Hospital pathology laboratories need an enclosed vacuum tissue processor. Overnight and unattended, it takes biopsies in cassettes through fixing, alcohol, xylene and molten wax, so that they can be cut in the morning. A lost run can cost a patient a diagnosis.

The hospital runs the machine itself and pays for its repairs, which its own technician does with hand tools. Staff work beside it all day: fumes must be filtered, and the lid must not open while the chamber is under vacuum or pressure. The machine stands on a level floor and is rolled out for cleaning. Fresh reagent comes in 5 L cans, 148 × 174 mm in plan.

The maker builds laboratory equipment from cut, bent, machined and welded metal. It has no drawing press, and buys plastic parts from single-cavity tools.

| Need | Target or limit |
|---|---|
| Load | 300 cassettes of 40 × 28 × 6 mm, 1.5 kg wet |
| Liquids in a run | 2 fixatives, 6 alcohols, 3 xylenes, 3 waxes |
| Other liquids | 2 cleaning fluids, water, 2 cans for changing reagents, waste |
| Vacuum | 35 kPa below the room |
| Fresh wax | one bath molten in 4 h, the others staying ready |
| Power cut | run kept going for 2 h |
| Leak | 5 L held inside |
| Width × depth × height | 800 × 650 × 1,550 mm |
| Loading height | 1,200 mm at most |
| Empty mass | 185 kg at most |
| Supply | 230 V, 1,300 W at most |
| Repair of the stirring | done on site in 1 h |
| Safety | IEC 61010-1 |
| Volume | 500 a year |
| Works cost | €11,000, for a price near €38,000 |

**Design reasoning**

## What one night asks of the machine

The brief lists 19 liquids and a waste outlet: 20 lines. Three of them carry wax at about 62 °C, and so does the waste, so these four must be heated. The chamber sees 35 kPa of vacuum. I set its vacuum breaker at 40 kPa and its pressure relief at 35 kPa, and design for both.

## Moving the liquid, not the specimens

| Choice | Taken | Set aside |
|---|---|---|
| Transfer | One chamber; liquids come and go | Fourteen 219 mm pots in a ring: 14 × 219/π + 219 = 1,195 mm across, against 800 |
| Driving force | Air pump | A liquid pump would itself carry xylene and wax, and need heating and flushing |
| Choosing a line | One rotary face valve | Twenty valves: twenty wetted seats and coils for the owner to maintain |
| Stirring | Baskets turn | Repeated draining uncovers the upper cassettes |
| Nine run reagents | Own bottle, 68 × 180 mm | Nine 5 L cans need three rows of three, 444 mm deep |
| Frame | Bent 2 mm sheet sides, about 19 kg a pair | A 40 × 40 × 3 tube frame: 8.8 m × 3.4 kg/m = 30 kg, before any shelves |

Air is enough: the highest lift is from 71 to 960 mm above the floor, and 1,000 × 9.81 × 0.89 = 8.7 kPa.

The chamber stands at the top front, for loading. The wax baths hang directly below it, so their heated hoses stay short. The nine bottles stand behind, and the cans in front at the bottom. The bottles fill 628 of the 632 mm between their end cheeks.

## A chamber made from pipe

Without a drawing press, the chamber is 219 × 3 mm pipe, welded to a turned base and a laser-cut flange. The flange is ground flat after welding. It slopes 12° toward the operator.

Six half-round baskets stand in three layers. Each has two lanes, whose inner arcs of 115 and 215 mm hold 19 + 35 = 54 cassettes of 6 mm; 50 are needed.

The lid is a milled aluminium frame round 8 mm toughened glass. At 40 kPa the glass sees 1.2 × 0.04 × 95²/8² = 6.8 MPa, against some 50 allowed for toughened glass. At relief pressure the lid lifts with 0.035 × π/4 × 229² = 1.4 kN. A quarter-turn latch takes about half of that, and friction hinges the rest; the strength of both is still to be worked out. The hinges give 5 N·m against 3 kg × 9.81 × 0.145 m = 4.3 N·m (lid mass estimated). A spring pushes a bolt home beside the latch's pin, and a solenoid draws it back only when the drives have stopped and the pressure is within 0.005 bar of the room's. A bolt held home by current would let go in a power failure, even under pressure. The spring's 0.5 N beats a friction of 0.028 × 9.81 × 0.3 = 0.1 N, and the 7 mm stroke takes the bolt 5.5 mm past the pin's end.

On a dead machine the vent valves have fallen open, and a 4 mm screwdriver draws the bolt back through a slot in the lid, outside its seal. That would work under pressure too, so the slot must get a cover that vents the chamber before it opens. Neither cover nor warning label is in the model yet.

## Twenty lines through one face

Twenty ports stand at 15° on a 68 mm radius, in the order of a run, so wax never crosses a cold line. A PTFE ring with one port turns over them, pressed down by a 1,400 N wave spring.

- **Lift:** 0.04 × π × 73.5² = 680 N at the deepest vacuum.
- **Pressure left:** with the land worn, (1,250 − 680)/4,700 = 0.12 MPa. The belt's tilt takes 0.07 of it on one side. The remaining 0.05 MPa is little more than the 0.04 MPa to be sealed.
- **Torque needed:** 0.08 × 1,400 × 0.068 = 7.6 N·m.
- **Torque available:** the stepper's gearbox gives 6 × 48/16 = 18 N·m at the spindle, but the belt limits it to 9, or 10 at peak.

The ring turns past other ports only with the chamber drained and vented.

## Turning the baskets

A worm gearmotor turns the stack at 24 rpm with 1.8 N·m. Stack and liquid weigh about 8 kg, and spinning them up in 0.5 s takes ½ × 8 × 0.103² × 2.5 / 0.5 = 0.2 N·m; liquid and seal drag are to be tested. The 12 mm shaft runs inside the valve spindle on 6001 and 6801 bearings, which carry the stack's few kilograms. The Oldham coupling is rated at 2.3 N·m. A stall can reach 3.6, and the motor's pulse sensor sees it too late: the board's current limit of 2 A must be lowered to keep it under 2.3.

## Wax on 1,300 W

Each bath holds 3.10 × 1.125 × 1.605 dm = 5.6 L and has its own 150 W zone. About 5 kg of wax needs 1.5 MJ, or 2.8 h before losses.

Chamber 350, valve 100, baths 450, hoses 90 and electronics 240 W add up to 1,230 W. The 100 W bottle warmer would exceed the limit, so it rests while valve and hoses are hot.

## Solvent low, electricity high

The power supply, relays, batteries and control board sit behind a bulkhead, over a sealed shelf 747 mm up, above the bottles. Heaters, motors, pump and sensors stay among the reagent lines; their risk of igniting vapour must be worked out. A fan draws cabinet air through two filters; a second, smaller unit draws from the chamber's mouth. Electric cables cross the bulkhead in grommets, and none crosses a moving joint. The tubes to the rear bottles are 8 mm PTFE. Those to the front containers are convoluted FEP and hang in loops, so a can comes out before its cap is lifted.

## What the pieces are made of

The cost aim keeps 316 mainly to the chamber, valve and basket carrier. The cabinet is coated mild steel, and the top, lid and door covers are painted ABS instead of a solvent-proof polymer. At 500 a year, laser and press brake need no stamping tools.

| Pieces | Material | Process and what it asks |
|---|---|---|
| Chamber wall, base, flange | 316 | Sawn, turned, laser cut; welded before grinding |
| Port plate, rotor, spindle, shaft | 316 | Turned and milled; valve face and journals ground |
| Port seal; its cushion | PTFE; FKM | Milled; die cut flat |
| Frame, shelves, panels | DC01 | Laser, bent, powder coated; bend radius equals thickness |
| Plinth, spill tray, wax baths | 304 | Laser, bent |
| Deck | S235, 3 mm | Laser, tapped |
| Lid frame, valve block | 6061-T6 | Milled, anodised |
| Top cover, door fronts, trim | ABS | Injection moulded, painted; drafted |
| Screen housing | PC-ABS | Injection moulded |
| Baskets | Acetal | Injection moulded; 0.7° draft |
| Rear bottles | HDPE | Blow moulded; ribbed sides |
| Waste tray | PP | Thermoformed |

Motors, pump, air valves, bearings, castors, heaters, filters, screen and batteries are bought.

## Building and repairing it

The frame is welded, coated and bolted to its plinth. Electrics, pump and rear bottles go in next, then the wax unit from the front. On the bench the chamber gets its valve and lid, is bolted to the deck and gets its drives; then the whole is lowered in. Panels, doors, top cover and screen follow.

To change the basket motor, the technician takes off the access cover behind the left door and the valve's position sensor, held by two screws, and undoes the drive's own four. The drive drops 2 mm and slides sideways out of its coupling, and the chamber stays in place.

## Check against the brief

| Target | Verdict |
|---|---|
| 300 cassettes | Met: 54 places a basket, 50 used |
| 20 lines | Met |
| 35 kPa vacuum | Lid and valve worked out to 40 kPa; leakage to be tested |
| Wax in 4 h | 2.8 h without losses; to be tested |
| 2 h power cut | Missed in the wax steps, as the heaters are off; otherwise 12 Ah / about 2.5 A = 4.8 h nominal, to be tested |
| 5 L leak | Capacity met when level: the tray's 7.6 L, less 2.4 L taken up by containers standing in it, leaves 5.2 L; that every leak runs into it is to be tested |
| Size | Met: 710 × 580 × 1,370 mm, limit 800 × 650 × 1,550 |
| Loading height | Met: the rim's rear edge is at 1,100 mm, limit 1,200 |
| Rolled out for cleaning | Four castors bear 400 kg, against 165 kg and about 80 kg of liquids (95 L); rolling to be tested |
| Mass | 165 kg as modelled, 20 kg under the limit; to be checked with the inverter and larger batteries |
| Supply | Met nominally: 1,230 W of 1,300; the heaters' tolerance must be held within 70/990 = 7% |
| Stirring repaired in 1 h | To be tested for the motor; bearings and shaft seals sit inside the valve, and a way to change them in time must be worked out |
| Fumes, IEC 61010-1 | To be tested |
| Lid shut under pressure | Locked by a spring, with or without current; to be tested. Missed at the slot, where a screwdriver would free it under pressure too: the venting cover must be drawn before release |
| 500 a year; works cost | Not costed; €11,000 stays open until it is. Served by laser-cut sheet, sparing use of 316, painted ABS and stock drives |

Still open before release:

- The valve has little spare torque and little spare seal pressure once worn: it needs a wider belt, then a stiffer spring.
- About 2 mm of lean across the spill tray uses up its margin: its rim must rise.
- A deep scratch in the paint exposes ABS to xylene: the hospital must be asked whether it will touch up the paint.
- Full rear bottles bulge and lean on each other and on the end cheeks: their creep when warm is to be tested.

## Setting wax

The heaters are off on battery, so wax in the chamber will cool and may set. An inverter and larger batteries must feed the heaters of chamber, valve, hoses and baths for 2 h; their size follows from the heat loss, still to be measured, and their mass must fit in the 20 kg left.

This change is not yet in the model that follows, and it holds up its release.

design.py (build123d, millimetres) builds the pieces and their assembly, and ends with product, the parts list, where each made piece names the folder of its shop programs. Part 1 of 6:

FILE: design.py
"""Enclosed vacuum tissue processor. +x is the front, -y the left side. Cabinet sheets and covers take the cabinet's datum as their origin."""
import functools
import math

from build123d import *


X, Y, Z = Vector(1, 0, 0), Vector(0, 1, 0), Vector(0, 0, 1)
SIDES = (-1, 1)
UP, DOWN = (Align.CENTER, Align.CENTER, Align.MIN), (Align.CENTER, Align.CENTER, Align.MAX)
CLEAR = {3: 3.4, 3.5: 4, 4: 4.5, 5: 5.5, 6: 6.6}  # clearance hole of each screw
PITCH = {3: 0.5, 4: 0.7, 5: 0.8, 6: 1, 10: 1.5, 12: 1.75}
CLINCH = {3: 4.2, 4: 5.4}  # hole of each clinch nut
PILOT = 2.8  # hole for a 3.5 thread-forming screw
G18, G18_PITCH = 9.73, 0.907  # ISO 228 G1/8
G14, G14_PITCH = 13.16, 1.337  # ISO 228 G1/4
DRAFT = 1.5

# Catalogue sizes of the thrust bearing, the circlip and the grommets
THRUST_BORE = 35  # bore of the shaft washer
THRUST_OD = 52  # outside diameter of the housing washer
THRUST_H = 12  # height
THRUST_HB = 37  # bore of the housing washer, clear of the shaft
THRUST_R = 0.6  # smallest corner radius of the washers
THRUST_BALL = 6.35  # ball diameter
THRUST_N = 19  # balls
CLIP_T = 1  # ring thickness
CLIP_LUG = 3.3  # height of the lugs, across the ring
CLIP_B = 1.8  # ring's width opposite the gap
CLIP_HOLE = 1.7  # plier holes
CLIP_WIDE = 3.4  # width of a lug, along the ring
CLIP_GROOVE = 11.5  # groove diameter
CLIP_GAP = 3.3  # gap between the lugs, fitted
WIDE_GROMMET, TUBE_GROMMET, DECK_GROMMET = (30, 27, 2), (16, 13, 2), (12, 9, 3)  # hole, bore and panel

# Cabinet
REAR, FRONT, HALF = -282, 257, 352
FLOOR, DECK_Z, DECK_T = 70, 1017, 3
TOP_Z = DECK_Z + DECK_T
MID_Z = (FLOOR + DECK_Z) / 2
SKIN, FRAME_T = 1.5, 2
FRAME_Y, OPENING = 347, 316  # outside of the frame, edge of its flanges
WEB_Y = FRAME_Y - FRAME_T
BULKHEAD_X, INNER_X = -83, 234  # the faces between which the front bay lies
SHELF_Z, REAR_SHELF_Z, FLUSH_Z, FLUSH_Y = 667, 747, 200, 137
PANEL_Y = 327
REAR_SCREWS = [(REAR - SKIN, s * PANEL_Y, MID_Z + h) for s in SIDES for h in (-437, -145, 145, 437)]
SIDE_SCREWS = [(FRONT, s * PANEL_Y, MID_Z + h) for s in SIDES for h in (-380, 0, 380)]
FRAME_SCREWS = [(x, s * 330, FLOOR + FRAME_T) for s in SIDES for x in (-250, -40, 215)]
DECK_SCREWS = [(x, s * 330, TOP_Z) for s in SIDES for x in (-220, 0, 190)]
RAIL_SCREWS = [*((BULKHEAD_X - 11, y, TOP_Z) for y in (-250, -100, 50, 250)), *((INNER_X + 9, y, TOP_Z) for y in (-10, 160, 280))]  # into the bulkhead and the top rail
RAIL_DEEP = 36
TUBE_WINDOW = (672, 738)
GROMMETS = {"sensors": (-130, 930), "motors": (0, 840), "heaters": (-60, 790), "air": (200, 769)}
LEFT_SLOT, RIGHT_SLOT, LEAD_WAY, HOSE_X = (126, -310), (188, 132), (0, -310), -67  # ways through the middle shelf

# Plinth
PLINTH_T, PLINTH_FRONT, SKIRT_Z = 2.5, 278, 14
SKIRT_RELIEF = [(REAR, 65), (-262, 43), (-156, 36), (-138, SKIRT_Z)]
FOOT_NOTCH = (234, 52)
LIFT_HOLE = (-214, 53)
RAIL_T, RAIL_Y = 10, (272, 347)
RAIL_Z = FLOOR - PLINTH_T - RAIL_T
CASTOR_X, CASTOR_Y, CASTOR_D = (-205, 175), 288, 50
FOOT_X, FOOT_Y, FOOT_D, FOOT_H, FOOT_STUD = 253, 333, 30, 34, 50  # a foot screws 17 up its stud for rolling, and its lock nut stands in the open
TRAY_T, STEP_H, STEP_X = 1, 26, (-75, 80)
SPILL_X, SPILL_HALF, SPILL_H, SPILL_Z = (REAR + 5, INNER_X + 3), OPENING - 3, 25, FLOOR + TRAY_T  # 7.6 L under all the bottles

# Doors
DOOR_X, DOOR_FACE, DOOR_EDGE, DOOR_MEET, DOOR_GAP = 262, 282, 351, 86, 4
DOOR_Z = (73, 998)
DOOR_WALL, PAN_DEEP, PAN_EDGE = 3.5, 16, 346.5
PIVOT_X, PIVOT_Y, PIVOT_D = 268, 342, 6
SPLIT_CREST, SPLIT_TROUGH = (-330, 838), (290, 717)
BLOCK_X, BLOCK_Y, BLOCK_H, BLOCK_Z = (DOOR_X - PIVOT_X, 9), (-33, 5), 24, (78, 969)
BLOCK_SCREWS = (12, 26)  # from the pivot
DOOR_SPAN = {-1: (-DOOR_EDGE, DOOR_MEET - DOOR_GAP / 2), 1: (DOOR_MEET + DOOR_GAP / 2, DOOR_EDGE)}
FASCIA_BOSSES = {(-1, True): [(y, z) for y in (-290, 50) for z in (865, 965)], (-1, False): [(y, z) for y in (-290, 50) for z in (120, 670)],
                 (1, True): [(y, z) for y in (150, 290) for z in (770, 965)], (1, False): [(y, z) for y in (150, 290) for z in (120, 560)]}
PULL_Y, PULL_Z, PULL_R = 108, 625, 32
BOLT_X, BOLT_Y, BOLT_D, BOLT_THROW = 252, 125, 5, 26
LATCH_SCREWS = [(DOOR_X - SKIN - 2, 150, PULL_Z + h) for h in (-44, 44)]
DOOR_MAGNETS = [(INNER_X + SKIN, y, 740) for y in (68, 190)]
LANYARD_Y, LANYARD_Z = (175, 200), 682  # on the cabinet and on the door
STRIP_Z, STRIP_X, STRIP_SCREWS = 1000, (259, 281), (-220, 0, 220)
STRIP_HOLE = 10  # ISO 273 coarse round the M8 pivot pins, for the long moulding's shrinkage
BADGE, BADGE_AT = (94, 58, 0.6), (-272, 955)  # the recess for the maker's badge

# Top cover
TOP_WALL, TOP_REAR, TOP_FRONT, TOP_BOW, TOP_HALF, TOP_R = 4, -286, 284, 10, 353, 9
LEDGE_Z, WAVE_FRONT = 1050, 249
CREST, CREST_R, TROUGH_R, WAVE_TURN = (-150, 1133), 720, 1180, 15
CHANNEL = (-307, -41)
RAIL_RIGHT = -11
RIB_XS, RIB_W, RIB_DROP = [-267 + 24.5 * k for k in range(6)], 19, 41
POD_Z, POD_X, POD_Y, POD_LEAN = 1122, -92, 170, 20
WELL = (-69, 252)
TOP_BOSSES = [(x, y) for x in (40, 200) for y in (70, 250)]
COVER_POSTS, COVER_POST_L = [(-150, POD_Y + s * 135) for s in SIDES], 95
SOCKET_Y, SOCKET_TOP, SOCKET_X, SOCKET_Z = (88, 308), 1080, -277, 1052
SOCKETS = {"inlet": 286, "switch": 250, "fuse": (223, 203), "battery": 175, "ports": 122}
SOCKET_SCREWS = [(-262, y, TOP_Z + SKIN) for y in (100, 296)]
DECK_WINDOW = (-190, 190)

# Screen pod, in the plane of the screen: x across, y up the slope, z toward the operator
POD = Plane((POD_X, POD_Y, POD_Z), Y, (math.cos(math.radians(POD_LEAN)), 0, math.sin(math.radians(POD_LEAN)))).location
POD_HALF, POD_TAPER, POD_H, POD_R, BEZEL_T, POD_WALL = 176, 3, 267, 22, 16, 3
POD_BACK = [(0, 0, 0, 0), (22, 6.5, 4, 2), (40, 12.5, 17, 6), (53, 16.5, 42, 15), (59, 18, 82, 31)]  # depth at the top, turn, and draw-in at the sides and at the top
SCREEN, SCREEN_V = (246, 184.5), 138
DISPLAY, DISPLAY_W = (279, 209, 12), -6
BRACKET_W = DISPLAY_W - DISPLAY[2]
POD_SCREWS = [(s * 152, 250) for s in SIDES]
POD_FOOT_SCREWS, TAB_W, TAB_U = [(s * 88, 114) for s in SIDES], -111, (76, 100)  # a driver on these clears the top cover
BEZEL_SCREWS = [(s * 149, v) for s in SIDES for v in (100, 200)]
VESA = [(u, SCREEN_V + v) for u in (-50, 50) for v in (-50, 50)]  # VESA 100
COMPUTER_HOLES = [(u, SCREEN_V + v) for u in (-68, 68) for v in (-46, 46)]
BRACKET_Y = 85
BRACKET_SCREWS = [(x, POD_Y + s * BRACKET_Y) for x in (-198, -128) for s in SIDES]
POD_HOLE = (-160, POD_Y)
VENT_PITCH, VENT_BOW, VENT_ROWS = 10, 9, ((214, 42, 30), (76, 34, 26))  # each row: its middle, the length and the number of its slots

# Chamber and valve, about their own axis, with heights from the floor
CX, CY = 105, -174
AXIS = Pos(CX, CY, 0)
WALL_D, WALL_T, SLOPE, RIM_Z = 219, 3, 12, 1064
FLANGE_T, FLANGE_S, FLANGE_HALF = 5.5, (-170, 97), 128  # ground flat from 6 mm plate after welding
FLANGE_R, TONGUE = 123, (151, 26)  # in front it is only a ring and the latch's tongue, so that the tray is seen and wiped with the lid up
DRIP_X, DRIP_HALF, DRIP_H, DRIP_Z = (-79, 262), 142, 17, TOP_Z + TRAY_T  # the tray under the rim of the well holds 0.8 L
DRAIN_ANGLE, DRAIN_TUBE, DOWNPIPE_R, DOWNPIPE_WAY = 45, (14, 1, 25), 140, 24  # the drain and the air riser pass the deck in notches
RISER_ANGLE, RISER_Z, RISER_TUBE, RISER_BEND, RISER_END = 150, 1060, (8, 1), 16, 995  # air is drawn off 61 over the overfill sensor, a margin of 2.1 L
WEDGE_T, WEDGE_X, WEDGE_Y, WEDGE_HOLES, WEDGE_TAP = 10, (-152, 88), 122, (-125, 72), 11
BASE_Z, BASE_H, BASE_TAP, VALVE_D, VALVE_BORE = 790, 22, 11.5, 192, 154
PORT_T, PORT_R, PORTS, PORT_STEP, PORT_FIRST, PORT_D = 16, 68, 20, 15, 127.5, 6.5
PORT_Z = BASE_Z - PORT_T
VALVE_BOLT_R, VALVE_BOLTS = 89, [22.5 + 45 * k for k in range(8)]
STATIC_SEAL = (160, 3)
ROTOR_D, ROTOR_T, SEAL_T, SEAL_BORE, SEAL_PIN_R, SEAL_PIN_D, SHUT = 150, 8, 2.6, 100, 56, 4, 90
# The spring presses the land on the ports with 1400 N, and with 1250 N once it is worn away. The deepest vacuum, 0.4 bar, lifts with 680 N
# and the belt tilts with 11 N m, which leaves 0.05 MPa on the light side of a worn land.
LAND, LAND_H = (PORT_R - 5.5, PORT_R + 5.5), 0.5
CUSHION, CUSHION_T, CUSHION_SET = (SEAL_BORE / 2, LAND[1]), 1.5, 1.4  # solid rubber on the ring's dowels: it seals the ring's back and spreads the load; free and squeezed
FACE_Z = BASE_Z + 2
ROTOR_Z = FACE_Z + SEAL_T + CUSHION_SET
HUB_SEAL, WEEP_D, WEEP_Z = (35, 1.5), 2.5, FACE_Z + 2  # the room inside the land is dry, and drains whatever a seal lets by
WEEP_ANGLE, WEEP_R, WEEP_GALLERY, WEEP_GALLERY_Z, WEEP_PLUG, WEEP_TAP = 45, (51, 85), 4.2, PORT_Z + 10, 5, 6.5  # a gallery in the warm plate leads it out between two ports, to a heated hose
STRAINER_D, STRAINER_T, STRAINER_Z = 207, 1, BASE_Z + BASE_H
SPINDLE_D, SEAT_D, SPINDLE_Z, SPINDLE_FLANGE, SPINDLE_SCREW_R = 35, 30, 721, (58, 4), 24
SPINDLE_TOP = ROTOR_Z + ROTOR_T + SPINDLE_FLANGE[1]
SPRING_H, RING_NUT_H = 8, 9
SEAT_Z = PORT_Z - THRUST_H - SPRING_H
PULLEY_Z, BELT_Z, KEY_Z = 731, 746, 744.5
BELT_PITCH, BELT_W, BELT_TEETH, BIG_TEETH, SMALL_TEETH, BELT_C = 5, 15, 95, 48, 16, 155.41  # HTD 5M
CODE_D, CODE_T, CODE_SCREW_R = 112, 1.5, 28
PLATE_T, LOWER_PLATE_Z = 4, 703
PILLARS = [(s * 40, y) for s in SIDES for y in (104, 160)]
NEMA, NEMA_PILOT = 47.14, 38.1  # NEMA 23 face
WORM_HOLES = [(s * 15, y) for s in SIDES for y in (-13, 35)]
OPTO_Y, OPTO_SCREW = 64, 26
SHAFT_D, SHAFT_TOP, UPPER_BEARING_Z, DRIVE_PIN_Z = 12, 826, 776, 812
COUPLING_D, COUPLING_Z, COUPLING_HUB, COUPLING_DISC, TENON, STUB_D = 19, 706, 7, 8, (5, 3), 8  # the motor comes free of its Oldham coupling in a drop of 2
COUPLING_ROOM = 1  # end room over the disc, into which the spindle sinks as the seal's land wears
SHAFT_Z = COUPLING_Z + COUPLING_HUB + COUPLING_DISC + COUPLING_ROOM
LOWER_BEARING_Z = SHAFT_Z + COUPLING_HUB + 1.5
SHAFT_SEAL_Z = (UPPER_BEARING_Z + 9.5, SPINDLE_TOP - 7.5)  # below and above the weep holes
HUB_Z, HUB_TOP, HUB_D, CARRIER_Z, CARRIER_T = 809, 830, 26, 816, 3
BASKET_R, BASKET_H, BASKET_WALL, BASKET_RINGS, LAYERS = 103, 46, 2, (16, 37.5, 69.5), 3
BAIL, BAIL_Z, BAIL_STEM = (76, 34), 1016, 20  # the handle that lifts the whole stack stands over the liquid
BASKET_Z = CARRIER_Z + CARRIER_T
POSTS, POST_D, POST_L = [(a * 20, b * 21) for a in SIDES for b in SIDES], 8, 152
LEVELS = (*(BASKET_Z + k * BASKET_H + 3 for k in (1, 2, 3)), 996)  # over each layer of baskets, and overfill
BOSS_D, BOSS_L, BOSS_R, BOSS_THREAD, PRISM_L = 30, 20, 106.5, 6, 7  # a prism stands free in the mouth of its boss, 11 from the baskets
HEATER_Z, HEATER_T, JACKET_T, JACKET_GAP = (822, 975), 1.5, 6, 18

# Lid, in the plane of the flange: x down the slope, z square to it
LID = Plane((CX, CY, RIM_Z), (math.cos(math.radians(SLOPE)), 0, -math.sin(math.radians(SLOPE))), (math.sin(math.radians(SLOPE)), 0, math.cos(math.radians(SLOPE)))).location
LID_T, LID_S, LID_R, LID_WALL, LID_COVER_REAR = 16, (-133, 142), 10, 2.5, -126
WINDOW_S, WINDOW_D, GLASS, GLASS_SEAT, GLASS_SCREW_R = 5, 172, (190, 8), 193, 102
LID_SEAL, LID_GROOVE, GROOVE_LIP, DOVETAIL = (225, 4), (3.5, 3.2), 0.6, 60  # mouth and depth of the dovetail that keeps the ring
HINGE_S, HINGE_N, HINGE_Y, HINGE_PITCH, LID_OPEN = -140, LID_T + 6.5, 75, 30, 110  # open, the lid leans back, 8 behind the baskets as they lift out
HINGE_HOLES = [s * HINGE_Y + k * HINGE_PITCH / 2 for s in SIDES for k in SIDES]
LATCH_S, LATCH_D, LATCH_SLOT, LATCH_PIN_D, LATCH_PIN_L, HANDLE_N, HANDLE = 131, 12, (28, 14), 6, 24, 33, (44, 26, 16)
LATCH_PIN_N = -FLANGE_T - LATCH_PIN_D / 2
HANDLE_BOSS, HANDLE_SCREW_N = 14, HANDLE_N + 4.5  # a screw through boss and spindle takes the pull
LID_BOSSES = [(x, s * y) for s in SIDES for x, y in ((122, 105), (-85, 112))]
LOBE_R, LOBE, LATCH_OPEN, STOP_R, STOP_D = 14.5, (75, 195), 90, 12.5, 3  # the latch's lobe turns between two dowels
PLUNGER, PLUNGER_BALL, PLUNGER_STROKE, DETENT_R, DETENT_D = (4, 5), 3, 0.8, 11.5, 2.5  # a ball clicks in at both ends of the turn
SWITCH_BLOCK, SWITCH_BLOCK_AT = (18, 12, 8), (LATCH_S - 2, 19.5, -FLANGE_T - 4)  # it holds the lid switch and guides the lock's bolt
SWITCH_D, SWITCH_L, SWITCH_GAP = 4, 25, 0.6  # the switch is slid up to a gauge and clamped; it faces the end of the latch pin when that is locked
LOCK_S, LOCK_BOLT, LOCK_STROKE, LOCK_TAP = LATCH_S - 6, (5, 120), 7, 6  # the bolt slides in beside the latch pin, which then cannot turn
LOCK_Y, LOCK_PLATE_T, SOLENOID, SOLENOID_NOSE = SWITCH_BLOCK_AT[1] - SWITCH_BLOCK[1] / 2, 3, (16, 38), (10, 5)  # the solenoid stands outside the drip tray, where it stays dry
LOCK_GROOVE, RELEASE = (1.75, 50, 53), (5, 14)  # on a dead machine, a screwdriver put down this slot in the lid draws the bolt back by its groove
RELEASE_AT = (LOCK_S, LOCK_Y + (LOCK_GROOVE[1] + LOCK_GROOVE[2] - LOCK_STROKE) / 2)

# Downdraft unit
DRAFT_X, DRAFT_HALF, DRAFT_COVER_X, DRAFT_COVER_Z, DRAFT_FAN_Z = (-279, -65), 125, (-284, -42), 1117, 1086
DRAFT_SCREWS = [(x, CY + s * 100) for x in (-235, -130) for s in SIDES]
DRAFT_FILTER, DRAFT_WAY = (30, 246.6, 74), (-190, CY)
DRAFT_FILTER_X, FILTER_STOP_L = -81, 200
DRAFT_WALLS, DRAFT_SEAL = (68.6, 50.5), (4, 2 * DRAFT_HALF - 6, 8)  # the rear wall meets the cover; the front one is sealed to the flange, so that all air comes over the chamber's mouth
SEAM_X, SEAM = -172, (8, 236, 1.2)
PULL_X, PULL = -50, (52, 36, 22)

# Filter bay
FILTER_Y, FILTER, FILTER_Z, SLIDE_Z = 209, (318, 190, 36), (830, 878), 790
SLIDE_HALF, SLIDE_H, SLIDE_OUT = 92.5, 12, 200
GUIDE_Z, SLIDE_STOP_X = SLIDE_Z + SLIDE_H + 1 + SKIN, INNER_X - SLIDE_OUT - 2  # a runner lies 1 over the shelf's rim, and a stud ends its travel
BAY_HALF, BAY_X, BAY_Z, RUNNER, RUNNER_LEG, RUNNER_L = 96, (BULKHEAD_X, INNER_X - FRAME_T), (770, DECK_Z - 5), 12, 9, 300
INLET_Z, INLET_PITCH, BAY_SEAL, WALL_SEAL = 813, 70, (BAY_X[1] - BAY_X[0], 204, 8), (3, 10, 206)
HATCH_AXIS, HATCH_HALF, HATCH_TOP, HATCH_SEAL, HATCH_OPEN = (INNER_X + SKIN + 2.5, 817), 104, 924, (7, 204, 92), 90  # the filter door squeezes its pad to 5
HATCH_X = HATCH_AXIS[0] + 2.5
ACCESS, ACCESS_AT, ACCESS_RIM, ACCESS_RISE, ACCESS_WALL = (360, 290), (-125, 839), 16, 14, 2.8
ACCESS_SCREWS = [(INNER_X + SKIN + ACCESS_WALL, ACCESS_AT[0] + a * (ACCESS[0] / 2 - 30), ACCESS_AT[1] + b * (ACCESS[1] / 2 - 7)) for a in SIDES for b in SIDES]
SHELF_SEAL = (5, 2 * OPENING - 2, 18)  # it shuts the electrics off from the bottles
FRONT_SCREWS = [*((INNER_X + SKIN, y, z) for y in (-295, 60, 295) for z in (LANYARD_Z, 1002)), *((INNER_X + SKIN, y, 992) for y in (40, 80))]
LANYARD_SCREWS = [(INNER_X + SKIN, s * LANYARD_Y[0], LANYARD_Z) for s in SIDES]
CATCH_Z, MAIN_FAN_Z = 934, 962

# Wax unit
WAX_Y, WAX_Z, WAX_X = (-266, 94), 372, (-81, 233)
PAD_T, MAT_T, BATH_H, BATH_PITCH, BATH_X = 6, 2, 174, 114, (-79, 234)  # each bath holds 5.6 L, 12 under its rim
BATH_Z = WAX_Z + FRAME_T + PAD_T + MAT_T
WAX_MID = sum(WAX_Y) / 2
WAX_FACE, FLAP_Z, FLAP_TOP, WAX_LEAD = 240, 551, 674, (-62, WAX_Z + 16)
FLAPS, FLAP_HINGES = [(-262, -160), (-156, 78)], (-211, -100, 23)
FLAP_MAGNETS = [(INNER_X + SKIN, sum(f) / 2, FLAP_TOP - 8) for f in FLAPS]
WAX_SCREWS = [(x, y, SHELF_Z) for x in (-20, 215) for y in (WAX_Y[0] - 11, WAX_Y[1] + 11)]
WAX_FRONT_SCREWS = [(222, WAX_MID + s * ((WAX_Y[1] - WAX_Y[0]) / 2 + SKIN), z) for s in SIDES for z in (405, 530)]
WASTE, WASTE_WALL, WASTE_Y, WASTE_X = (290, 254, 101), 1.5, -39, 89  # it takes a bath with 10 to spare under its rim
WASTE_RIM, WASTE_STEP, GRIP, GRIP_WELL = 4, (16, 6), (4, 12), (80, 12)  # the lip in front, and the room behind it for the fingers

# Bottles
BOTTLES, BOTTLE_PITCH, BOTTLE, BOTTLE_X, BOTTLE_Z, BOTTLE_WALL = 9, 70, (180, 68, 465), -177, 114, 1.5
BOTTLE_Y = [BOTTLE_PITCH * (k - BOTTLES // 2) for k in range(BOTTLES)]
CHEEK, CHEEK_Z = (120, 400), BOTTLE_Z + 20  # full bottles lean on each other, and those at the row's ends on a cheek; the warmer's leads run behind it
BOTTLE_RIBS, RIB_R, RIB_DEEP = [52.5 + 45 * k for k in range(9)], 7, 2
NECK_D, NECK_PITCH, NECK_H, CAP_DEEP = 38, 3, 22, 13  # 38 mm bottle neck
POT_D, POT_H, POT_SEAT, POT_SENSOR, ADAPTOR_D = 60, 92, 19, 56, 10
NECK_TOP = BOTTLE_Z + BOTTLE[2] + NECK_H
POT_Z = NECK_TOP - POT_SEAT
RACK_SCREWS = [(BULKHEAD_X - FRAME_T - SKIN, y, BOTTLE_Z + BOTTLE[2] + 16) for y in (-245, 35, 245)]
WARMER_SCREWS, WARMER_X, WARMER_HALF = [(x, y, BOTTLE_Z + 13) for x, y, _ in RACK_SCREWS], -264, SPILL_HALF - 4
WARMER_LIP, MAT, MAT_LEADS = 8, (120, 540), (35, 28, 16, 8)  # a leak drips off the lips, clear of the mat; its leads are potted in a block: place, width, length, depth
MAT_LEAD_Z = (FLOOR + SPILL_H + BOTTLE_Z - WARMER_LIP) / 2  # the leads pass midway between the spill tray's rim and the lip
MAT_Z, MAT_STUDS, STUD_HOLE = BOTTLE_Z - SKIN - MAT_T, [(s * 45, y) for s in SIDES for y in (-200, 0, 200)], 3.9  # the studs are pressed in
VENT_D, VENT_OUTLET_D, CAP_VENT, GLAND_H = 12, 14, 11.5, 6  # a vent has a tenth of its dip line's resistance, so the air after a drain puts under 0.03 bar in a bottle
MANIFOLD, MANIFOLD_Z, MANIFOLD_PITCH = (30, 270, 30), 625, 24  # the nine bottles breathe through it into the filters
MANIFOLD_PORTS = [(k - BOTTLES / 2) * MANIFOLD_PITCH for k in range(BOTTLES + 1)]
MANIFOLD_OUTLET = MANIFOLD_PORTS.pop(BOTTLES // 2 + 1)
MANIFOLD_SCREWS = [(BULKHEAD_X - FRAME_T - MANIFOLD[0], s * 126, MANIFOLD_Z) for s in SIDES]
CAN, CAN_NECK, CAN_TOP = (148, 174, 200), 62, 234
CANS = [(158, -222, SPILL_Z, -1), (2, -195, SPILL_Z + STEP_H, -1), (158, 15, SPILL_Z, 1), (2, -5, SPILL_Z + STEP_H, 1),
        (158, 227, FLUSH_Z, 1), (2, 227, FLUSH_Z + STEP_H, 1)]  # fixative, exchange and flush bottles: place, and the side of the neck
WATER, WATER_AT, WATER_NECK, WATER_TOP = (300, 165, 66), (80, 228, SPILL_Z), (115, -50), 80
WATER_TUBE = (WATER_AT[0] + WATER_NECK[0], WATER_AT[1] + WATER_NECK[1])

# Air system
PUMP_AT, PUMP_FEET, BUFFER_H = (150, 215), [(a * 55, b * 38) for a in SIDES for b in SIDES], 15
BLOCK_AT, BLOCK, VALVE_STEP, GALLERY_Z = (-15, 215), (76, 76, 40), 18, (9, 22)
BLOCK_HOLES = [(0, s * 31) for s in SIDES]
TRAP_Y, TRAP_Z = 55, 840

# Electrics
BATTERY, BATTERY_AT = (151, 98, 95), [(-185, -234), (-185, -136)]
STRAP_Y = [at[1] + s * (BATTERY[1] / 2 + 0.2) for s, at in zip(SIDES, BATTERY_AT)]
RELAYS = [(-215, y) for y in (-30, 20, 70)]
RELAY_ROWS, RELAY_OUTS, RELAY_LINES = (12, 1), (-16.5, -5.5), (16.5, 5.5)  # a row of terminals serves two channels: their outputs and their line sides
SUPPLY_AT, SUPPLY_HOLES = (-195, 205), [(a * 25, b * 75) for a in SIDES for b in SIDES]
TERMINAL_AT, FUSE_AT, BRANCH_AT, SHELF_GROMMET = (-160, 50), (-115, -20), (-128, 52), (-130, -321)
EARTHS = [(-160, y, REAR_SHELF_Z) for y in (-10, -32, -54)]  # the first is for the mains earth alone
WARMER_EARTH = (WARMER_X, -250, BOTTLE_Z - 14)
SHELF_WAY = (SHELF_GROMMET[0], SHELF_GROMMET[1] - 3)
BOARD, BOARD_LIFT = (180, 120, 1.6), 10
BOARD_HOLES = [(u, v) for u in (-85, 0, 85) for v in (-55, 55)]
PLUGS = {"supply": (-68, -44), "pump": (-34, -44), "valves": (-14, -44), "fan": (8, -44), "relays": (25, -44), "stepper": (45, -44), "basket": (66, -44), "lid": (-81, 20), "display": (-81, 32),
         "lock": (-81, 8), "computer": (-66, 44), "downdraft": (-49, 44), "pressure": (-35, 44), "heat": (-14, 44), "opto": (14, 44), "floats": (34, 44), "levels": (64, 44)}
BOARD_AT = Plane((BULKHEAD_X - FRAME_T - BOARD_LIFT, 20, 935), -Y, -X).location


def polar(r, angle):
    return r * math.cos(math.radians(angle)), r * math.sin(math.radians(angle))


def aim(at, way=Z):
    """The place at a point whose z axis points along way."""
    return Plane(tuple(at), z_dir=way).location


def spot(frame, *point):
    return (frame * Pos(*point)).position


def block(x0, x1, y0, y1, z0, z1, mode=Mode.ADD):
    with Locations(((x0 + x1) / 2, (y0 + y1) / 2, (z0 + z1) / 2)):
        Box(abs(x1 - x0), abs(y1 - y0), abs(z1 - z0), mode=mode)


def pegs(points, way, d, length, mode=Mode.ADD):
    """Cylinders that start at the points and run along way."""
    with Locations(*[aim(p, way) for p in points]):
        Cylinder(d / 2, length, align=UP, mode=mode)


def bores(points, way, d, depth):
    pegs(points, way, d, depth, Mode.SUBTRACT)


def pierce(points, way, d, reach=12):
    """Holes through whatever lies within reach of the points."""
    bores([Vector(p) - way * reach for p in points], way, d, 2 * reach)


def tapped(points, way, d, depth):
    """Blind threads, with the core drilled three pitches deeper."""
    bores(points, way, d, depth)
    bores(points, way, d - PITCH[d], depth + 3 * PITCH[d])


def cones(points, way, d, length, mode=Mode.ADD):
    """Drafted bosses or cores, d across at the points and wider along way."""
    with Locations(*[aim(p, way) for p in points]):
        Cone(d / 2, d / 2 + length * math.tan(math.radians(0.7)), length, align=UP, mode=mode)


def pilots(points, way, depth, d=PILOT):
    """Cored holes for thread-forming screws."""
    with Locations(*[aim(p, way) for p in points]):
        Cone(d / 2, d / 2 - depth * math.tan(math.radians(0.6)), depth, align=UP, mode=Mode.SUBTRACT)


def windows(plane, points, w, h, r=3, reach=12, mode=Mode.SUBTRACT):
    """Rounded rectangles through whatever lies within reach of the plane."""
    with BuildSketch(plane) as sketch:
        with Locations(*points):
            RectangleRounded(w, h, r) if 2 * r < min(w, h) else SlotOverall(max(w, h), min(w, h), rotation=90 * (h > w))
    extrude(sketch.sketch, amount=reach, both=True, mode=mode)


def prism(plane, corners, amount, mode=Mode.ADD, both=False):
    with BuildSketch(plane) as sketch:
        with BuildLine():
            Polyline(*corners, close=True)
        make_face()
    extrude(sketch.sketch, amount=amount, dir=plane.z_dir, both=both, mode=mode)


def turned(profile, arc=360, mode=Mode.ADD):
    """A profile of (radius, height) revolved about z."""
    with BuildSketch(Plane.XZ) as sketch:
        with BuildLine():
            Polyline(*profile, close=True)
        make_face()
    revolve(sketch.sketch, Axis.Z, arc, mode=mode)


def flange(a, b, inward, rise, leg, t):
    """A bend of inside radius t and its leg. a to b is the outside corner; the plate lies inward of it, and the leg runs along rise."""
    a, b = Vector(a), Vector(b)
    plane = Plane(a, inward, inward.cross(rise))
    corner = math.radians(inward.get_angle(rise))
    back = 2 * t / math.tan(corner / 2)
    centre, up, off = Vector(back, 2 * t), Vector(math.cos(corner), math.sin(corner)), Vector(math.sin(corner), -math.cos(corner))
    middle = -centre.normalized()
    with BuildSketch(plane) as section:
        with BuildLine():
            ThreePointArc((back, 0), centre + middle * 2 * t, up * back)
            Polyline(up * back, up * leg, up * leg + off * t, up * back + off * t)
            ThreePointArc(up * back + off * t, centre + middle * t, (back, t))
            Line((back, t), (back, 0))
        make_face()
    extrude(section.sketch, amount=(b - a).length, dir=(b - a).normalized())


def across(x):
    return Plane.YZ.offset(x)


def along(y):
    return Plane.XZ.offset(-y)


def level(z):
    return Plane.XY.offset(z)


def at_height(points, z):
    return [(x, y, z) for x, y in points]


def end_plate(span, high, t, thick=None):
    """The plate that closes a trough of this span and height, bent from sheet t."""
    with BuildPart() as plate:
        with BuildSketch(Plane.XZ) as outline:
            with Locations((sum(span) / 2, t)):
                Rectangle(span[1] - span[0] - 2 * t, high - t, align=(Align.CENTER, Align.MIN))
            fillet(outline.vertices().group_by(Axis.Y)[0], t)
        extrude(amount=(thick or t) / 2, both=True)
    return plate.part


def shifted(points, at):
    return [(at[0] + x, at[1] + y) for x, y in points]


def fan_holes(x, y, z, pitch):
    return [(x, y + a * pitch / 2, z + b * pitch / 2) for a in SIDES for b in SIDES]


MAIN_FAN_SCREWS = fan_holes(BULKHEAD_X - FRAME_T - 25, FILTER_Y, MAIN_FAN_Z, 82.5)
DRAFT_FAN_SCREWS = fan_holes(DRAFT_X[0], CY, DRAFT_FAN_Z, 50)
TRAP_SCREWS = [(BULKHEAD_X - FRAME_T, TRAP_Y + s * 14, TRAP_Z) for s in SIDES]
STRAP_SCREWS = [(BATTERY_AT[0][0], y + s * 12) for y, s in zip(STRAP_Y, SIDES)]
RELAY_SCREWS = [(x + s * 24, y) for x, y in RELAYS for s in SIDES]
TERMINAL_SCREWS = [(x, y + s * 30) for x, y in (TERMINAL_AT, FUSE_AT, BRANCH_AT) for s in SIDES]
WEDGE_SCREWS = [(CX + x, CY + s * WEDGE_Y, DECK_Z) for s in SIDES for x in WEDGE_HOLES]
PORT_ANGLES = [PORT_FIRST + PORT_STEP * k for k in range(PORTS)]
# The ports stand in the order of a run, so that the rotor never carries wax over a cold line: from port 14 down, two fixatives, six alcohols, three xylenes,
# three waxes and the waste; then, across the blank sector, two flushes, the water and the two exchange bottles.
WAX_PORTS, FIRST_ALCOHOL_PORT = (0, 1, 2, 3), 12
WALL_PORTS = [(180, z) for z in LEVELS]
DRAIN, RISER, WEEP = shifted([polar(DOWNPIPE_R, DRAIN_ANGLE), polar(DOWNPIPE_R, RISER_ANGLE), polar(WEEP_R[1], WEEP_ANGLE)], (CX, CY))
WAX_WAYS = [(10, -55), *((HOSE_X, WAX_MID + k * BATH_PITCH) for k in (1, 0, -1))]
SHELF_WAYS = [*WAX_WAYS, WEEP, LEAD_WAY, (HOSE_X, -30)]  # the last is for the baths' earth lead
SWITCH_WAY = (222, CY + 200)
LOCK_AT = LID * aim((LOCK_S, LOCK_Y, SWITCH_BLOCK_AT[2]), Y)
SOLENOID_AT = LOCK_AT * Pos(0, 0, DRIP_HALF - LOCK_Y)


# Plinth and frame

def make_plinth():
    t, corner = PLINTH_T, PLINTH_FRONT - 2 * PLINTH_T
    with BuildPart() as plinth:
        block(REAR, corner, 2 * t - HALF, HALF - 2 * t, FLOOR - t, FLOOR)
        for s in SIDES:
            flange((REAR, s * HALF, FLOOR), (corner, s * HALF, FLOOR), -s * Y, -Z, FLOOR - SKIRT_Z, t)
        prism(Plane.XZ, [*SKIRT_RELIEF, (REAR, SKIRT_Z)], HALF, Mode.SUBTRACT, both=True)
        block(FOOT_NOTCH[0], PLINTH_FRONT, -HALF, HALF, 0, FOOT_NOTCH[1], Mode.SUBTRACT)
        flange((PLINTH_FRONT, 2 * t - HALF, FLOOR), (PLINTH_FRONT, HALF - 2 * t, FLOOR), -X, -Z, FLOOR - SKIRT_Z, t)
        for s in SIDES:
            block(corner, PLINTH_FRONT, s * 312, s * (HALF - 2 * t), 0, FOOT_NOTCH[1], Mode.SUBTRACT)
        pierce([(LIFT_HOLE[0], s * HALF, LIFT_HOLE[1]) for s in SIDES], Y, 13, 4)
        pierce(FRAME_SCREWS, Z, CLEAR[6], 5)
        pierce([(PIVOT_X, s * PIVOT_Y, FLOOR) for s in SIDES], Z, CLEAR[5], 3)
        pierce([(BOLT_X, BOLT_Y, FLOOR)], Z, BOLT_D + 2)
    return plinth.part


def make_castor_rail():
    with BuildPart() as rail:
        windows(Plane.XY, [(1, sum(RAIL_Y) / 2)], 544, RAIL_Y[1] - RAIL_Y[0], 4, RAIL_T / 2, Mode.ADD)
        pierce([(x, y, 0) for x, y, _ in FRAME_SCREWS if y > 0], Z, 6)
        pierce([(x, CASTOR_Y, 0) for x in CASTOR_X], Z, 10)
        pierce([(FOOT_X, FOOT_Y, 0)], Z, 12)
        pierce([(PIVOT_X, PIVOT_Y, 0)], Z, 5)
    return rail.part


FOOT_PROFILE = [(7, 0), (FOOT_D / 2 - 3, 0), (FOOT_D / 2, 3), (FOOT_D / 2, FOOT_H - 2), (FOOT_D / 2 - 2, FOOT_H), (6, FOOT_H), (6, 1)]
TOMMY = (4, 6, FOOT_H - 8)  # the hole for a tommy bar: across, deep, height


def make_foot():
    with BuildPart() as foot:
        turned(FOOT_PROFILE)
        bores([(FOOT_D / 2, 0, TOMMY[2])], -X, *TOMMY[:2])
    return foot.part


def make_spill_tray():
    t, (x0, x1) = TRAY_T, SPILL_X
    with BuildPart() as tray:
        block(x0 + 2 * t, x1 - 2 * t, -SPILL_HALF, SPILL_HALF, FLOOR, SPILL_Z)
        for x, inward in ((x0, X), (x1, -X)):
            flange((x, -SPILL_HALF, FLOOR), (x, SPILL_HALF, FLOOR), inward, Z, SPILL_H, t)
    return tray.part


def make_spill_tray_end():
    return end_plate(SPILL_X, SPILL_H, TRAY_T)


def step(width):
    with BuildPart() as part:
        block(STEP_X[0] + 2 * SKIN, STEP_X[1] - 2 * SKIN, -width / 2, width / 2, STEP_H - SKIN, STEP_H)
        for x, inward in zip(STEP_X, (X, -X)):
            flange((x, -width / 2, STEP_H), (x, width / 2, STEP_H), inward, -Z, STEP_H, SKIN)
    return part.part


def make_bottle_step():
    return step(400)


def make_flush_step():
    return step(180)


def make_frame_side():  # the same piece serves both sides, turned over
    t, x0, x1, h, leg = FRAME_T, REAR + SKIN, FRONT - SKIN, DECK_Z - MID_Z, FRAME_Y - OPENING
    with BuildPart() as side:
        block(x0 + 2 * t, x1 - 2 * t, WEB_Y, FRAME_Y, 2 * t - h, h - 2 * t)
        for x, inward in ((x0, X), (x1, -X)):
            flange((x, FRAME_Y, 2 * t - h), (x, FRAME_Y, h - 2 * t), inward, -Y, leg, t)
        for s in SIDES:
            flange((x0 + 2 * t, FRAME_Y, s * h), (x1 - 2 * t, FRAME_Y, s * h), -s * Z, -Y, leg, t)
            pierce([(x, y, s * h) for x, y, _ in FRAME_SCREWS if y > 0], Z, CLEAR[6])
            pierce([(x, y, s * h) for x, y, _ in DECK_SCREWS if y > 0], Z, CLINCH[4])
        pierce([(x, y, z - MID_Z) for x, y, z in REAR_SCREWS + SIDE_SCREWS if y > 0], X, CLINCH[4])
    return side.part


def make_bulkhead():
    t, z0, z1, face = FRAME_T, FLOOR + SPILL_H + 2, DECK_Z - 2 * FRAME_T, across(BULKHEAD_X)
    with BuildPart() as wall:
        block(BULKHEAD_X - t, BULKHEAD_X, 2 * t - WEB_Y, WEB_Y - 2 * t, z0, z1)
        for s in SIDES:
            flange((BULKHEAD_X, s * WEB_Y, z0), (BULKHEAD_X, s * WEB_Y, z1), -s * Y, -X, 24, t)
        flange((BULKHEAD_X, 2 - OPENING, DECK_Z), (BULKHEAD_X, OPENING - 2, DECK_Z), -Z, -X, 20, t)
        pierce([p for p in RAIL_SCREWS if p[0] < 0], Z, CLINCH[4])
        windows(face, [(0, sum(TUBE_WINDOW) / 2)], 620, TUBE_WINDOW[1] - TUBE_WINDOW[0], 10)
        pierce([(BULKHEAD_X, y, z) for y, z in GROMMETS.values()], X, WIDE_GROMMET[0])
        pierce([(BULKHEAD_X, FILTER_Y, MAIN_FAN_Z)], X, 86)
        pierce(MAIN_FAN_SCREWS + RACK_SCREWS + WARMER_SCREWS + MANIFOLD_SCREWS, X, CLINCH[4], 35)
        pierce(TRAP_SCREWS, X, CLEAR[4])
        pierce([spot(BOARD_AT, *p) for p in BOARD_HOLES], X, CLINCH[3], 20)
    return wall.part


def make_middle_shelf():  # flanged all round and welded to the bulkhead, it carries the wax unit
    t, top = FRAME_T, level(SHELF_Z)
    with BuildPart() as shelf:
        block(BULKHEAD_X + 2 * t, INNER_X - 2 * t, 2 * t - WEB_Y, WEB_Y - 2 * t, SHELF_Z - t, SHELF_Z)
        for s in SIDES:
            flange((BULKHEAD_X + 2 * t, s * WEB_Y, SHELF_Z), (INNER_X - 4 * t, s * WEB_Y, SHELF_Z), -s * Y, -Z, 24, t)
        flange((BULKHEAD_X, 2 * t - WEB_Y, SHELF_Z), (BULKHEAD_X, WEB_Y - 2 * t, SHELF_Z), X, -Z, 24, t)
        flange((INNER_X, 4 * t - WEB_Y, SHELF_Z - t), (INNER_X, WEB_Y - 4 * t, SHELF_Z - t), -X, Z, 26, t)
        windows(top, [LEFT_SLOT], 120, 26, 13, 3)
        windows(top, [RIGHT_SLOT], 76, 26, 13, 3)
        pierce(at_height(SHELF_WAYS, SHELF_Z), Z, TUBE_GROMMET[0], 3)
        pierce([(*DRAIN, SHELF_Z)], Z, WIDE_GROMMET[0], 3)
        pierce(WAX_SCREWS, Z, CLEAR[4], 3)
        pierce(at_height(shifted(PUMP_FEET, PUMP_AT) + shifted(BLOCK_HOLES, BLOCK_AT), SHELF_Z), Z, CLINCH[4])
        pierce(FRONT_SCREWS + LANYARD_SCREWS, X, CLINCH[4])
    return shelf.part


def make_rear_shelf():
    t, x0, x1 = FRAME_T, REAR + SKIN + FRAME_T, BULKHEAD_X - FRAME_T
    with BuildPart() as shelf:
        block(x0 + 2 * t, x1, 2 * t - WEB_Y, WEB_Y - 2 * t, REAR_SHELF_Z - t, REAR_SHELF_Z)
        for s in SIDES:
            flange((x0 + 2 * t, s * WEB_Y, REAR_SHELF_Z), (x1 - 26, s * WEB_Y, REAR_SHELF_Z), -s * Y, -Z, 24, t)
        flange((x0, 2 * t - WEB_Y, REAR_SHELF_Z), (x0, WEB_Y - 2 * t, REAR_SHELF_Z), X, -Z, 24, t)
        pierce(at_height(STRAP_SCREWS + RELAY_SCREWS + TERMINAL_SCREWS, REAR_SHELF_Z) + EARTHS, Z, CLINCH[4])
        pierce(at_height(shifted(SUPPLY_HOLES, SUPPLY_AT), REAR_SHELF_Z), Z, CLEAR[4])
        pierce([(*SHELF_GROMMET, REAR_SHELF_Z)], Z, WIDE_GROMMET[0], 3)
    return shelf.part


def make_shelf_seal():
    return make_box(*SHELF_SEAL)


def make_flush_shelf():
    t, x0, x1 = FRAME_T, BULKHEAD_X + 3, INNER_X - 1
    with BuildPart() as shelf:
        block(x0, x1, FLUSH_Y + 2 * t, WEB_Y - 2 * t, FLUSH_Z - t, FLUSH_Z)
        flange((x0, FLUSH_Y, FLUSH_Z), (x1, FLUSH_Y, FLUSH_Z), Y, -Z, FLUSH_Z - SPILL_Z, t)
        flange((x0, WEB_Y, FLUSH_Z), (x1, WEB_Y, FLUSH_Z), -Y, -Z, 24, t)
        windows(along(FLUSH_Y), [(x1, FLUSH_Z - 18)], 2 * (x1 - WATER_TUBE[0] + 12), 18, 6)  # open in front, so that the water bottle's line comes out with it
    return shelf.part


def make_top_rail():
    t, x = FRAME_T, INNER_X - FRAME_T
    with BuildPart() as rail:
        block(x, INNER_X, -WEB_Y, WEB_Y, DECK_Z - RAIL_DEEP, DECK_Z - 2 * t)
        flange((x, 2 - OPENING, DECK_Z), (x, OPENING - 2, DECK_Z), -Z, X, 20, t)
        pierce(FRONT_SCREWS, X, CLINCH[4])
        pierce([p for p in RAIL_SCREWS if p[0] > 0], Z, CLINCH[4])
        pierce([(BOLT_X, BOLT_Y, DECK_Z)], Z, BOLT_D + 4)
    return rail.part


def make_filter_wall():
    t, half, h = SKIN, (BAY_X[1] - BAY_X[0]) / 2, (BAY_Z[1] - BAY_Z[0]) / 2
    with BuildPart() as wall:
        block(2 * t - half, half - 2 * t, 0, t, -h, h)
        for s in SIDES:
            flange((s * half, 0, 4 - h), (s * half, 0, h - 4), -s * X, Y, 22, t)
        windows(Plane.XZ, [((k - 1.5) * INLET_PITCH, INLET_Z - sum(BAY_Z) / 2) for k in range(4)], INLET_PITCH - 10, 16, 8, 3)  # air inlets under the filters
    return wall.part


def angle_bar(length, leg):
    with BuildPart() as bar:
        block(-length / 2, length / 2, 2 * SKIN, RUNNER, -SKIN, 0)
        flange((-length / 2, 0, 0), (length / 2, 0, 0), Y, -Z, leg, SKIN)
    return bar.part


def make_filter_runner():
    return angle_bar(RUNNER_L, RUNNER_LEG)


def make_filter_stop():
    return angle_bar(FILTER_STOP_L, RUNNER)


def make_bay_seal():
    with BuildPart() as pad:
        Box(*BAY_SEAL, align=UP)
    return pad.part


def make_wall_seal():  # between a filter wall and the front panel
    return make_box(*WALL_SEAL)


def make_deck():
    with BuildPart() as deck:
        windows(level(DECK_Z + DECK_T / 2), [(-1, 0)], 556, 2 * FRAME_Y + 2, 4, DECK_T / 2, Mode.ADD)
        pierce([(CX, CY, TOP_Z)], Z, 260)
        for angle in (DRAIN_ANGLE, RISER_ANGLE):
            windows(Plane(AXIS * Pos(0, 0, TOP_Z) * Rot(0, 0, angle)), [(DOWNPIPE_R - DOWNPIPE_WAY, 0)], 3 * DOWNPIPE_WAY, DOWNPIPE_WAY, DOWNPIPE_WAY)
        windows(level(TOP_Z), [DECK_WINDOW], 110, 200, 15)
        pierce(DECK_SCREWS + RAIL_SCREWS, Z, CLEAR[4])
        pierce(WEDGE_SCREWS, Z, CLEAR[6])
        pierce([(sum(STRIP_X) / 2, y, TOP_Z) for y in STRIP_SCREWS], Z, CLEAR[3.5] + 0.2)
        pierce(at_height(DRAFT_SCREWS + COVER_POSTS, TOP_Z) + SOCKET_SCREWS, Z, CLINCH[4])
        pierce([(PIVOT_X, s * PIVOT_Y, TOP_Z) for s in SIDES], Z, 8)
        pierce([(BOLT_X, BOLT_Y, TOP_Z)], Z, BOLT_D + 2)
        pierce(at_height([SWITCH_WAY, DRAFT_WAY], TOP_Z), Z, DECK_GROMMET[0])
    return deck.part

# Panels

def make_side_panel():
    t, h = SKIN, DECK_Z - MID_Z
    with BuildPart() as panel:
        block(REAR + 2 * t, FRONT - 2 * t, HALF - t, HALF, -h, h)
        for x, inward in ((REAR, X), (FRONT, -X)):
            flange((x, HALF, -h), (x, HALF, h), inward, -Y, HALF - OPENING - 2, t)
        pierce([(x, y, z - MID_Z) for x, y, z in REAR_SCREWS + SIDE_SCREWS if y > 0], X, CLEAR[5])
    return panel.part


def make_rear_panel():
    with BuildPart() as panel:
        windows(across(REAR - SKIN / 2), [(0, MID_Z)], 680, DECK_Z - FLOOR - 4, 4, SKIN / 2, Mode.ADD)
        pierce(REAR_SCREWS, X, CLEAR[4])
    return panel.part


def make_front_panel():
    face = across(INNER_X + SKIN / 2)
    with BuildPart() as panel:
        windows(face, [(0, 835)], 2 * OPENING - 2, 350, 3, SKIN / 2, Mode.ADD)
        windows(face, [(FILTER_Y, z + FILTER[2] / 2) for z in FILTER_Z], FILTER[1] + 3, FILTER[2] + 3, 1)
        windows(face, [(FILTER_Y, SLIDE_Z + 6)], FILTER[1] + 3, 15, 1)
        windows(face, [ACCESS_AT], ACCESS[0] - 50, ACCESS[1] - 50, 12)
        pierce(FRONT_SCREWS + LANYARD_SCREWS, X, CLEAR[4])
        pierce(ACCESS_SCREWS, X, CLINCH[4])
        pierce(DOOR_MAGNETS + [(INNER_X, FILTER_Y, CATCH_Z)], X, CLINCH[3])
    return panel.part


@functools.cache
def access_form(inset):
    """The raised middle of the access cover, standing on the panel."""
    x, y = (v / 2 - ACCESS_RIM for v in ACCESS)
    with BuildPart() as form:
        drafted(-x, x, -y, y, 0, ACCESS_RISE - inset, inset, 16, 5)
        fillet(form.faces().sort_by(Axis.Z)[-1].edges(), 6 - inset)
    return form.part


def make_access_cover():
    with BuildPart() as cover:
        add(access_form(0))
        block(-ACCESS[0] / 2, ACCESS[0] / 2, -ACCESS[1] / 2, ACCESS[1] / 2, 0, ACCESS_WALL)
        add(access_form(ACCESS_WALL), mode=Mode.SUBTRACT)
        pierce([(y - ACCESS_AT[0], z - ACCESS_AT[1], 0) for _, y, z in ACCESS_SCREWS], Z, CLEAR[4])
    return cover.part


def make_filter_door():  # its lower edge meets the hinge's leaf when it lies level
    with BuildPart() as door:
        windows(across(HATCH_X + SKIN / 2), [(FILTER_Y, (HATCH_AXIS[1] - 1.5 + HATCH_TOP) / 2)], 2 * HATCH_HALF, HATCH_TOP - HATCH_AXIS[1] + 1.5, 3, SKIN / 2, Mode.ADD)
    return door.part


def make_filter_door_seal():
    return make_box(*HATCH_SEAL)


def make_pull_out_shelf():
    t, half, x1 = SKIN, SLIDE_HALF, INNER_X + 12
    with BuildPart() as shelf:
        block(BULKHEAD_X + 2 * t, x1 - 2 * t, 2 * t - half, half - 2 * t, 0, t)
        for s in SIDES:
            flange((BULKHEAD_X + 2 * t, s * half, 0), (x1 - 2 * t, s * half, 0), -s * Y, Z, SLIDE_H, t)
        flange((BULKHEAD_X, 2 * t - half, 0), (BULKHEAD_X, half - 2 * t, 0), X, Z, SLIDE_H, t)
        flange((x1, 2 * t - half, 0), (x1, half - 2 * t, 0), -X, Z, SLIDE_H, t)
        pierce([(SLIDE_STOP_X, 0, 0)], Z, 3.9)  # the stop is pressed in
    return shelf.part


# Doors

def split_height(y):
    """The curved line between the two mouldings of a door: two equal arcs."""
    run, fall = (SPLIT_TROUGH[0] - SPLIT_CREST[0]) / 2, (SPLIT_CREST[1] - SPLIT_TROUGH[1]) / 2
    r = (run ** 2 + fall ** 2) / (2 * fall)
    (y0, z0), way = (SPLIT_CREST, -1) if y < SPLIT_CREST[0] + run else (SPLIT_TROUGH, 1)
    return z0 + way * (r - math.sqrt(r ** 2 - (y - y0) ** 2))


def scoop_height(y):
    """The finger scoop under that line, deepest where the doors meet."""
    return 7 + 30 * math.cos(math.radians(max(-90, min(90, (y - DOOR_MEET) / (4.8 if y < DOOR_MEET else 3.2))))) ** 2


@functools.cache
def fascia_form(side, upper, inset):
    """The outside of a door moulding, or the room inset inside it."""
    knee, face = DOOR_X + 11 - 0.7 * inset, DOOR_FACE - inset
    sections = []
    for x in (DOOR_X, face) if upper else (DOOR_X, knee, face):
        lean = inset + (x - DOOR_X) * math.tan(math.radians(DRAFT))
        y0, y1 = DOOR_SPAN[side][0] + lean, DOOR_SPAN[side][1] - lean
        ys = [y0 + (y1 - y0) * k / 8 for k in range(9)]
        if upper:
            curve, straight = [(x, y, split_height(y) + 1.5 + lean) for y in ys], DOOR_Z[1] - lean
        else:
            curve, straight = [(x, y, split_height(y) - 1.5 - lean - (x == face) * (scoop_height(y) - 0.7 * inset)) for y in ys], DOOR_Z[0] + lean
        corners = [curve[-1], (x, y1, straight), (x, y0, straight), curve[0]]
        sections.append(Face(Wire([Edge.make_spline([Vector(p) for p in curve], parameters=list(range(9))), *(Edge.make_line(a, b) for a, b in zip(corners, corners[1:]))])))
    with BuildPart() as form:
        loft(sections, ruled=True)
        if not inset:
            rim = form.faces().sort_by(Axis.X)[-1].edges()
            fillet(rim if upper else rim.sort_by(Axis.Z)[:1], 2)
    return form.part


def door_pull(grow=0.0):
    """The D-shaped outline of the door handle."""
    with BuildSketch(across(DOOR_X - SKIN)) as sketch:
        with Locations((PULL_Y + 20, PULL_Z)):
            Circle(PULL_R + grow)
            Rectangle(2 * PULL_R, 3 * PULL_R, align=(Align.MAX, Align.CENTER), mode=Mode.SUBTRACT)
            Rectangle(20 + grow, 2 * (PULL_R + grow), align=(Align.MAX, Align.CENTER))
    return sketch.sketch


def pivot_notch(side, upper):
    y = side * PIVOT_Y
    with BuildPart(mode=Mode.PRIVATE) as notch:
        prism(level(DOOR_Z[upper]), [(DOOR_X, y - 5.2), (PIVOT_X + 5.5, y - 5), (PIVOT_X + 5.5, y + 5), (DOOR_X, y + 5.2)], 5, both=True)
    return notch.part


def fascia(side, upper):
    bosses = [(DOOR_X, y, z) for y, z in FASCIA_BOSSES[side, upper]]
    with BuildPart() as part:
        add(fascia_form(side, upper, 0))
        add(fascia_form(side, upper, DOOR_WALL), mode=Mode.SUBTRACT)
        cones(bosses, X, 7.5, DOOR_FACE - DOOR_X - 2)
        pilots(bosses, X, DOOR_FACE - DOOR_WALL - DOOR_X)
        add(pivot_notch(side, upper), mode=Mode.SUBTRACT)
        if side > 0 and not upper:
            extrude(door_pull(0.4), amount=30, mode=Mode.SUBTRACT)
        if side < 0 and upper:
            windows(across(DOOR_FACE), [BADGE_AT], *BADGE[:2], 4, BADGE[2])
    return part.part


def make_left_upper_fascia():
    return fascia(-1, True)


def make_left_lower_fascia():
    return fascia(-1, False)


def make_right_upper_fascia():
    return fascia(1, True)


def make_right_lower_fascia():
    return fascia(1, False)


def block_screws(side):
    return [(DOOR_X - SKIN, side * (PIVOT_Y - y), z + BLOCK_H / 2) for z in BLOCK_Z for y in BLOCK_SCREWS]


def fascia_screws(side):
    return [(DOOR_X - SKIN, y, z) for upper in (True, False) for y, z in FASCIA_BOSSES[side, upper]]


def door_pan(side):
    t, (z0, z1), free = SKIN, (DOOR_Z[0] + 1, DOOR_Z[1] - 1), DOOR_MEET + side * (DOOR_GAP / 2 + 1)
    inner = free + side * 2 * t
    with BuildPart() as pan:
        block(DOOR_X - t, DOOR_X, inner, side * PAN_EDGE, z0 + 2 * t, z1 - 2 * t)
        flange((DOOR_X, free, z0 + 2 * t), (DOOR_X, free, z1 - 2 * t), side * Y, -X, PAN_DEEP, t)
        for z, inward in ((z0, Z), (z1, -Z)):
            flange((DOOR_X, inner, z), (DOOR_X, side * 308, z), inward, -X, PAN_DEEP, t)
        windows(across(DOOR_X), [(side * 309, z) for z in (z0, z1)], 2, 10, 1)  # bend reliefs
        pierce(block_screws(side), X, CLEAR[4], 4)
        pierce(fascia_screws(side), X, CLEAR[3.5] + 0.2, 4)
        pierce([(DOOR_X, side * LANYARD_Y[1], LANYARD_Z)], X, CLINCH[4], 4)
        if side > 0:
            extrude(door_pull(0.4), amount=t, mode=Mode.SUBTRACT)
            pierce(LATCH_SCREWS, X, CLINCH[3], 5)
            pierce([(BOLT_X, BOLT_Y, z) for z in (z0, z1)], Z, BOLT_D + 0.6, 2)  # the bolts' guides
    return pan.part


def make_left_door_pan():
    return door_pan(-1)


def make_right_door_pan():
    return door_pan(1)


def make_door_block():
    with BuildPart() as bearing:
        block(*BLOCK_X, *BLOCK_Y, -BLOCK_H / 2, BLOCK_H / 2)
        pierce([(0, 0, 0)], Z, PIVOT_D + 0.2, BLOCK_H)
        pierce([(0, -y, 0) for y in BLOCK_SCREWS], X, 4)
    return bearing.part
